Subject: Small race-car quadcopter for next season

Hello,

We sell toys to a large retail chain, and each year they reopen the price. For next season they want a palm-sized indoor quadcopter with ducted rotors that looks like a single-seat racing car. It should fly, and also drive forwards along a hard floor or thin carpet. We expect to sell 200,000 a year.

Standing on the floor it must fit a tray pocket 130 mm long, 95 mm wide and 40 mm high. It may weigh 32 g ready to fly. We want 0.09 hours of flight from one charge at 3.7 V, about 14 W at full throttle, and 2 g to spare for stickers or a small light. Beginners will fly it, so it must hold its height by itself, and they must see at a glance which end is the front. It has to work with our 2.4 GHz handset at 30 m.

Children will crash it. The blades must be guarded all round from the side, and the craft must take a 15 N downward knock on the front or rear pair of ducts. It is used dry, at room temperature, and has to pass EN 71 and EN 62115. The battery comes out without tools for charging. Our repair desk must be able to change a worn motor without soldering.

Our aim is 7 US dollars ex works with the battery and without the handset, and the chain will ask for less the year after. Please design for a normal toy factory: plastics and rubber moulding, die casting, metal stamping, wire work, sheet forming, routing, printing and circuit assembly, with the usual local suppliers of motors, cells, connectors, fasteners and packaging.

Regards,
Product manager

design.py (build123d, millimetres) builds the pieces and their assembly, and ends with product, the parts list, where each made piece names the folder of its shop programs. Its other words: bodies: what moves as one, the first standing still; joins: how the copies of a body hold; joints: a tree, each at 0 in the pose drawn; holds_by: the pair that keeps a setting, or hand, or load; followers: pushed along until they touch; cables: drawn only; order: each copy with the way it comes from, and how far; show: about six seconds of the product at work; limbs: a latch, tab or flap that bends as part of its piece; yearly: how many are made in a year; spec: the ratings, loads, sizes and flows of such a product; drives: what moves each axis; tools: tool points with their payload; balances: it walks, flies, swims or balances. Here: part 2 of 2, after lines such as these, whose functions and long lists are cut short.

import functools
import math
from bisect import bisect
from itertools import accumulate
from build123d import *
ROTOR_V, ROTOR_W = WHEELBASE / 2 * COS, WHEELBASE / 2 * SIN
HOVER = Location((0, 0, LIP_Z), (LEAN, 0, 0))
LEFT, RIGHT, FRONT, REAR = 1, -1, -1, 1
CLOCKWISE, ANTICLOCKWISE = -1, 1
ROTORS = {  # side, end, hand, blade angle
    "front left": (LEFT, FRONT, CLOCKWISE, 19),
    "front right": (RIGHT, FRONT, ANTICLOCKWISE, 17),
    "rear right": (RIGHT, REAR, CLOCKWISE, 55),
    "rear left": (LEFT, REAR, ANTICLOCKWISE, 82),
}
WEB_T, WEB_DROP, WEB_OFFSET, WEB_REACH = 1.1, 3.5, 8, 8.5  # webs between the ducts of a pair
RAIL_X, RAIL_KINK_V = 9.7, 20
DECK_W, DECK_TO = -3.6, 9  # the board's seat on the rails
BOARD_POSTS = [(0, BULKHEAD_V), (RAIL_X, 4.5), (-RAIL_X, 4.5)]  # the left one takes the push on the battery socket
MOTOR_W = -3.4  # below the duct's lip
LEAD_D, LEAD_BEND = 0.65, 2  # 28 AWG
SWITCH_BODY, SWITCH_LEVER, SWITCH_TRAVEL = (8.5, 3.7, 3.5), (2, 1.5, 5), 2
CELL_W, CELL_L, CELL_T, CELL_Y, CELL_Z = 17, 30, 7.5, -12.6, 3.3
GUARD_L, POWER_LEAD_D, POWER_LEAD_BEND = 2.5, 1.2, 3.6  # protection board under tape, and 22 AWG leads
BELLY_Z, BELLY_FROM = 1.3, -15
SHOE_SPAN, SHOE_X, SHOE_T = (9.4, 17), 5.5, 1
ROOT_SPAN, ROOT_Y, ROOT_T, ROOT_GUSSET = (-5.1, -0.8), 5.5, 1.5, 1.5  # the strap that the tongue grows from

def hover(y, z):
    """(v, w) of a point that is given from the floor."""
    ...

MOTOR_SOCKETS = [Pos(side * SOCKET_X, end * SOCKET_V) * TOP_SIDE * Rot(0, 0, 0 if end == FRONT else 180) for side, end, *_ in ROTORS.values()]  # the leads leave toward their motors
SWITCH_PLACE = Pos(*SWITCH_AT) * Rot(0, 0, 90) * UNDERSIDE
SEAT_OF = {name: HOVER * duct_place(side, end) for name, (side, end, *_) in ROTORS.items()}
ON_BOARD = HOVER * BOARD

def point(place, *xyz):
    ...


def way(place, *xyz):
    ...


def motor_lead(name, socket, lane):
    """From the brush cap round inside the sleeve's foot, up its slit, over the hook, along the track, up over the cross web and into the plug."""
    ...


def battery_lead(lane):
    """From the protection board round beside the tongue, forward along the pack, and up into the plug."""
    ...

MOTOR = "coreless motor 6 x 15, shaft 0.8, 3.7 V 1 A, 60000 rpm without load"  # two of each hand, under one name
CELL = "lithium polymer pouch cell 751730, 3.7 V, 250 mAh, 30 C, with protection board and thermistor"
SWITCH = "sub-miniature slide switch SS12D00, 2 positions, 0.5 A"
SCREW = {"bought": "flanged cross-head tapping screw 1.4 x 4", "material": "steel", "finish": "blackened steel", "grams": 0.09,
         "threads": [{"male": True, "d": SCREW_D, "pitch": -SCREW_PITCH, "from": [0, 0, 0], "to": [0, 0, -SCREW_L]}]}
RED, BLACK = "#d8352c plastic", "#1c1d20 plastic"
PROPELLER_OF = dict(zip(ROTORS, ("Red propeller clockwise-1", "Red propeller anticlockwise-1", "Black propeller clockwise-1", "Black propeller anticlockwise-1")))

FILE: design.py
NUMBERED = list(enumerate(ROTORS, 1))
AXIS, BELOW = way(HOVER, 0, 0, 1), way(HOVER, 0, 0, -1)
TONGUE_BOX = [[-SHOE_X, ROOT_SPAN[1] + ROOT_GUSSET, -30], [SHOE_X, RAIL_KINK_V, hover(ROOT_Y, CELL_Z)[1]]]
LEAD_COLOURS = {CLOCKWISE: ("red plastic", "blue plastic"), ANTICLOCKWISE: ("white plastic", "black plastic")}  # plus, minus


def spin(turns):
    return {name: hand * 360 * turns for name, (_, _, hand, _) in ROTORS.items()}


product = {
    "name": "Ducted race-car quadcopter",
    "yearly": 200000,
    "pieces": {
        "Frame": {"folder": "frame", "material": "PP", "finish": BLACK},
        "Shell": {"folder": "shell", "material": "PET", "finish": "#c92a24 plastic"},
        "Red propeller clockwise": {"folder": "propeller_clockwise", "material": "PA6", "finish": RED},
        "Red propeller anticlockwise": {"folder": "propeller_anticlockwise", "material": "PA6", "finish": RED},
        "Black propeller clockwise": {"folder": "propeller_clockwise", "material": "PA6", "finish": BLACK},
        "Black propeller anticlockwise": {"folder": "propeller_anticlockwise", "material": "PA6", "finish": BLACK},
        "Flight board": {"folder": "flight_board", "material": "FR4", "finish": "green plastic"},
        "Antenna": {"folder": "antenna", "material": "copper", "finish": "copper"},
        "Barometer foam": {"folder": "barometer_foam", "material": "foam", "finish": "dark grey foam"},
        "Motor can": {"bought": MOTOR, "material": "steel, nickel plated", "finish": "nickel", "grams": 0.72},
        "Motor magnet": {"bought": MOTOR, "material": "neodymium magnet", "finish": "nickel", "grams": 0.65},
        "Motor bush": {"bought": MOTOR, "material": "sintered bronze", "finish": "bronze", "grams": 0.015},
        "Motor brush cap": {"bought": MOTOR, "material": "nylon", "finish": "white plastic", "grams": 0.05},
        "Motor shaft": {"bought": MOTOR, "material": "stainless steel", "finish": "steel", "grams": 0.07},
        "Motor coil": {"bought": MOTOR, "material": "copper", "finish": "copper", "grams": 0.28},
        "Motor socket": {"bought": "Molex Pico-EZmate 78171 socket, 2 poles, 1.2 mm, 2.5 A", "material": "nylon", "finish": "white plastic", "grams": 0.04},
        "Motor plug": {"bought": "Molex Pico-EZmate 78172 plug, 2 poles, 1.2 mm, 2.5 A", "material": "nylon", "finish": "black plastic", "grams": 0.03},
        "Battery socket": {"bought": "BT2.0 board socket, 2 poles, 2 mm, 9 A", "material": "nylon", "finish": "white plastic", "grams": 0.2},
        "Battery plug": {"bought": "BT2.0 plug, 2 poles, 2 mm, 9 A", "material": "nylon", "finish": "white plastic", "grams": 0.2},
        "Power switch": {"bought": SWITCH, "material": "zinc steel", "finish": "zinc steel", "grams": 0.24},
        "Switch lever": {"bought": SWITCH, "material": "pom", "finish": "black plastic", "grams": 0.04},
        "Board screw": SCREW,
        "Shell screw": SCREW,
        "Battery cell": {"bought": CELL, "material": "foil pouch, lithium polymer", "finish": "silver foil", "grams": 7.2},
        "Battery protection board": {"bought": CELL, "material": "circuit board under polyimide tape", "finish": "yellow tape", "grams": 0.5},
    },
    "bodies": {
        "frame": ["Frame-1"],
        **{f"{name} rotor": [PROPELLER_OF[name], f"Motor shaft-{k}", f"Motor coil-{k}"] for k, name in NUMBERED},
        "switch lever": ["Switch lever-1"],
    },
    "joins": [
        *[[f"Motor can-{k}", "Frame-1", "press"] for k, _ in NUMBERED],
        *[[PROPELLER_OF[name], f"Motor shaft-{k}", "press"] for k, name in NUMBERED],
        *[[f"Motor socket-{k}", "Flight board-1", "solder"] for k, _ in NUMBERED],
        *[[f"Motor plug-{k}", f"Motor socket-{k}", "press"] for k, _ in NUMBERED],  # a friction lock that pulls apart by hand
        *[[copy, "Flight board-1", "solder"] for copy in ("Battery socket-1", "Power switch-1", "Antenna-1")],
        ["Battery plug-1", "Battery socket-1", "press"],  # held by its sprung contacts
        ["Barometer foam-1", "Flight board-1", "glue"],  # at its corners only, so that air reaches the barometer
        ["Battery protection board-1", "Battery cell-1", "glue"],  # welded to the cell's tabs and taped by the battery's maker
        ["Battery protection board-1", "Frame-1", "snap"],
    ],
    "joints": [
        *[{"name": name, "type": "hinge", "on": "frame", "moves": f"{name} rotor", "at": point(SEAT_OF[name], 0, 0, MOTOR_W), "axis": AXIS} for name in ROTORS],
        {"name": "power", "type": "slide", "on": "frame", "moves": "switch lever", "at": point(ON_BOARD * SWITCH_PLACE, 0, 0, SWITCH_BODY[2]), "axis": way(ON_BOARD * SWITCH_PLACE, 1, 0, 0),
         "range": [0, SWITCH_TRAVEL], "holds_by": ["Switch lever-1", "Power switch-1"]},
    ],
    "limbs": [{"name": "battery tongue", "of": "Frame-1", "box": TONGUE_BOX, "at": point(Pos(), 0, ROOT_Y, BELLY_Z + ROOT_T / 2), "axis": [-1, 0, 0], "range": [0, 8]}],
    "followers": [{"joint": "battery tongue", "between": ["battery tongue", "Battery protection board-1"], "toward": -1}],
    # A hover at 28 g takes 0.28 mN m and 0.5 A a rotor. At full throttle the propeller holds the motor to about 37000 rpm at 1 A, and the four lift 50 to 60 g.
    # Both allow for the blades' thick sections, by a drag coefficient of 0.06. The speed is the motor's own at its rated torque
    "drives": [{"joint": name, "by": [f"Motor can-{k}", f"Motor shaft-{k}"], "rated": 0.00035, "peak": 0.0009, "speed": 270000} for k, name in NUMBERED],
    "tools": [{"on": "Frame-1", "at": point(HOVER, 0, 0, DECK_W), "payload_kg": 0.002}],
    "balances": True,
    # VBAT, 3.7 V, 2.2 A in a hover at 28 g, 4 A at full throttle and 6.4 A at most: cell (7.5 A), protection board, 22 AWG leads, BT2.0 plug and socket J5 (9 A), the board's inner planes.
    # +3V0, 3.0 V, 30 mA: regulator U5, the only load on the power switch SW1; it feeds controller U1, radio U2, gyro U3, barometer U4 and two lights.
    # Motors 1 to 4, 1 A each at full throttle and 1.6 A at peak torque: plus from VBAT, minus through MOSFETs Q1 to Q4 (5 A), by sockets J1 to J4 (2.5 A) and two 28 AWG leads each.
    # The red or white lead is plus, on pin 1 of every socket; the rear sockets are turned half round, and their leads with them.
    # A jammed motor (1.4 ohm, and 0.25 more in cell, leads and MOSFET) would draw 2.5 A from a full cell. U1 reads a 15 milliohm shunt under each MOSFET, holds each motor to 1.6 A by its pulse width,
    # and stops all four when one stays there for 0.2 s; its coil has then warmed by 10 K. It also stops them at the transmitter's button and on loss of signal.
    # With the switch off or the controller in reset, pull-downs hold the MOSFETs off. There are no brakes or encoders.
    "cables": [
        *[{"d": LEAD_D, "finish": colour, "through": motor_lead(name, socket, lane)}
          for (name, (side, end, hand, _)), socket in zip(ROTORS.items(), MOTOR_SOCKETS) for lane, colour in zip((side * end, -side * end), LEAD_COLOURS[hand])],
        *[{"d": POWER_LEAD_D, "finish": colour, "through": battery_lead(lane)} for lane, colour in ((-1, "red plastic"), (1, "black plastic"))],
    ],
    # Each motor's plug drops through the sleeve ahead of it, and later goes up between the webs. Plugs come on their leads, and are listed where they are mated
    "order": [
        {"put": ["Frame-1"]},
        *[{"put": [*[f"Motor {part}-{k}" for part in ("can", "magnet", "brush cap", "shaft", "coil")], f"Motor bush-{2 * k - 1}", f"Motor bush-{2 * k}"], "from": AXIS, "travel": 25} for k, _ in NUMBERED],
        {"group": "board", "steps": [
            {"put": ["Flight board-1"]},
            {"put": [f"Motor socket-{k}" for k, _ in NUMBERED], "from": AXIS, "travel": 8},
            {"put": ["Battery socket-1"], "from": BELOW, "travel": 8},
            {"put": ["Power switch-1", "Switch lever-1"], "from": BELOW, "travel": 8},
            {"put": ["Antenna-1"], "from": BELOW, "travel": 10},
            {"put": ["Barometer foam-1"], "from": AXIS, "travel": 8},
        ]},
        {"put": ["@board"], "from": AXIS, "travel": 35},
        {"put": [f"Board screw-{k}" for k, _ in enumerate(BOARD_POSTS, 1)], "from": AXIS, "travel": 45},
        {"put": [f"Motor plug-{k}" for k, _ in NUMBERED], "from": AXIS, "travel": 30},
        {"put": ["Shell-1"], "from": AXIS, "travel": 65},
        {"put": ["Shell screw-1", "Shell screw-2"], "from": AXIS, "travel": 75},
        {"put": list(PROPELLER_OF.values()), "from": AXIS, "travel": 40},
        {"put": ["Battery cell-1", "Battery protection board-1"], "from": [0, 1, 0], "travel": 75},
        {"put": ["Battery plug-1"], "from": BELOW, "travel": 25},
    ],
    "show": [
        {"move": {"power": SWITCH_TRAVEL}, "seconds": 0.5},
        {"light": True, "seconds": 0.5},
        {"move": spin(1), "seconds": 1.5},
        {"move": spin(8), "seconds": 3.5, "steady": True},
    ],
    "spec": {"size": [82.7, 118.1, 34.5], "grams": 28, "volts": 3.7, "watts": 14, "run_hours": 0.09,
             "loads": [{"on": "Frame-1", "newtons": 15, "way": BELOW, "at": point(HOVER, 0, end * ROTOR_V, -end * ROTOR_W - WEB_DROP)} for end in (FRONT, REAR)]},  # a knock on each pair of ducts
}
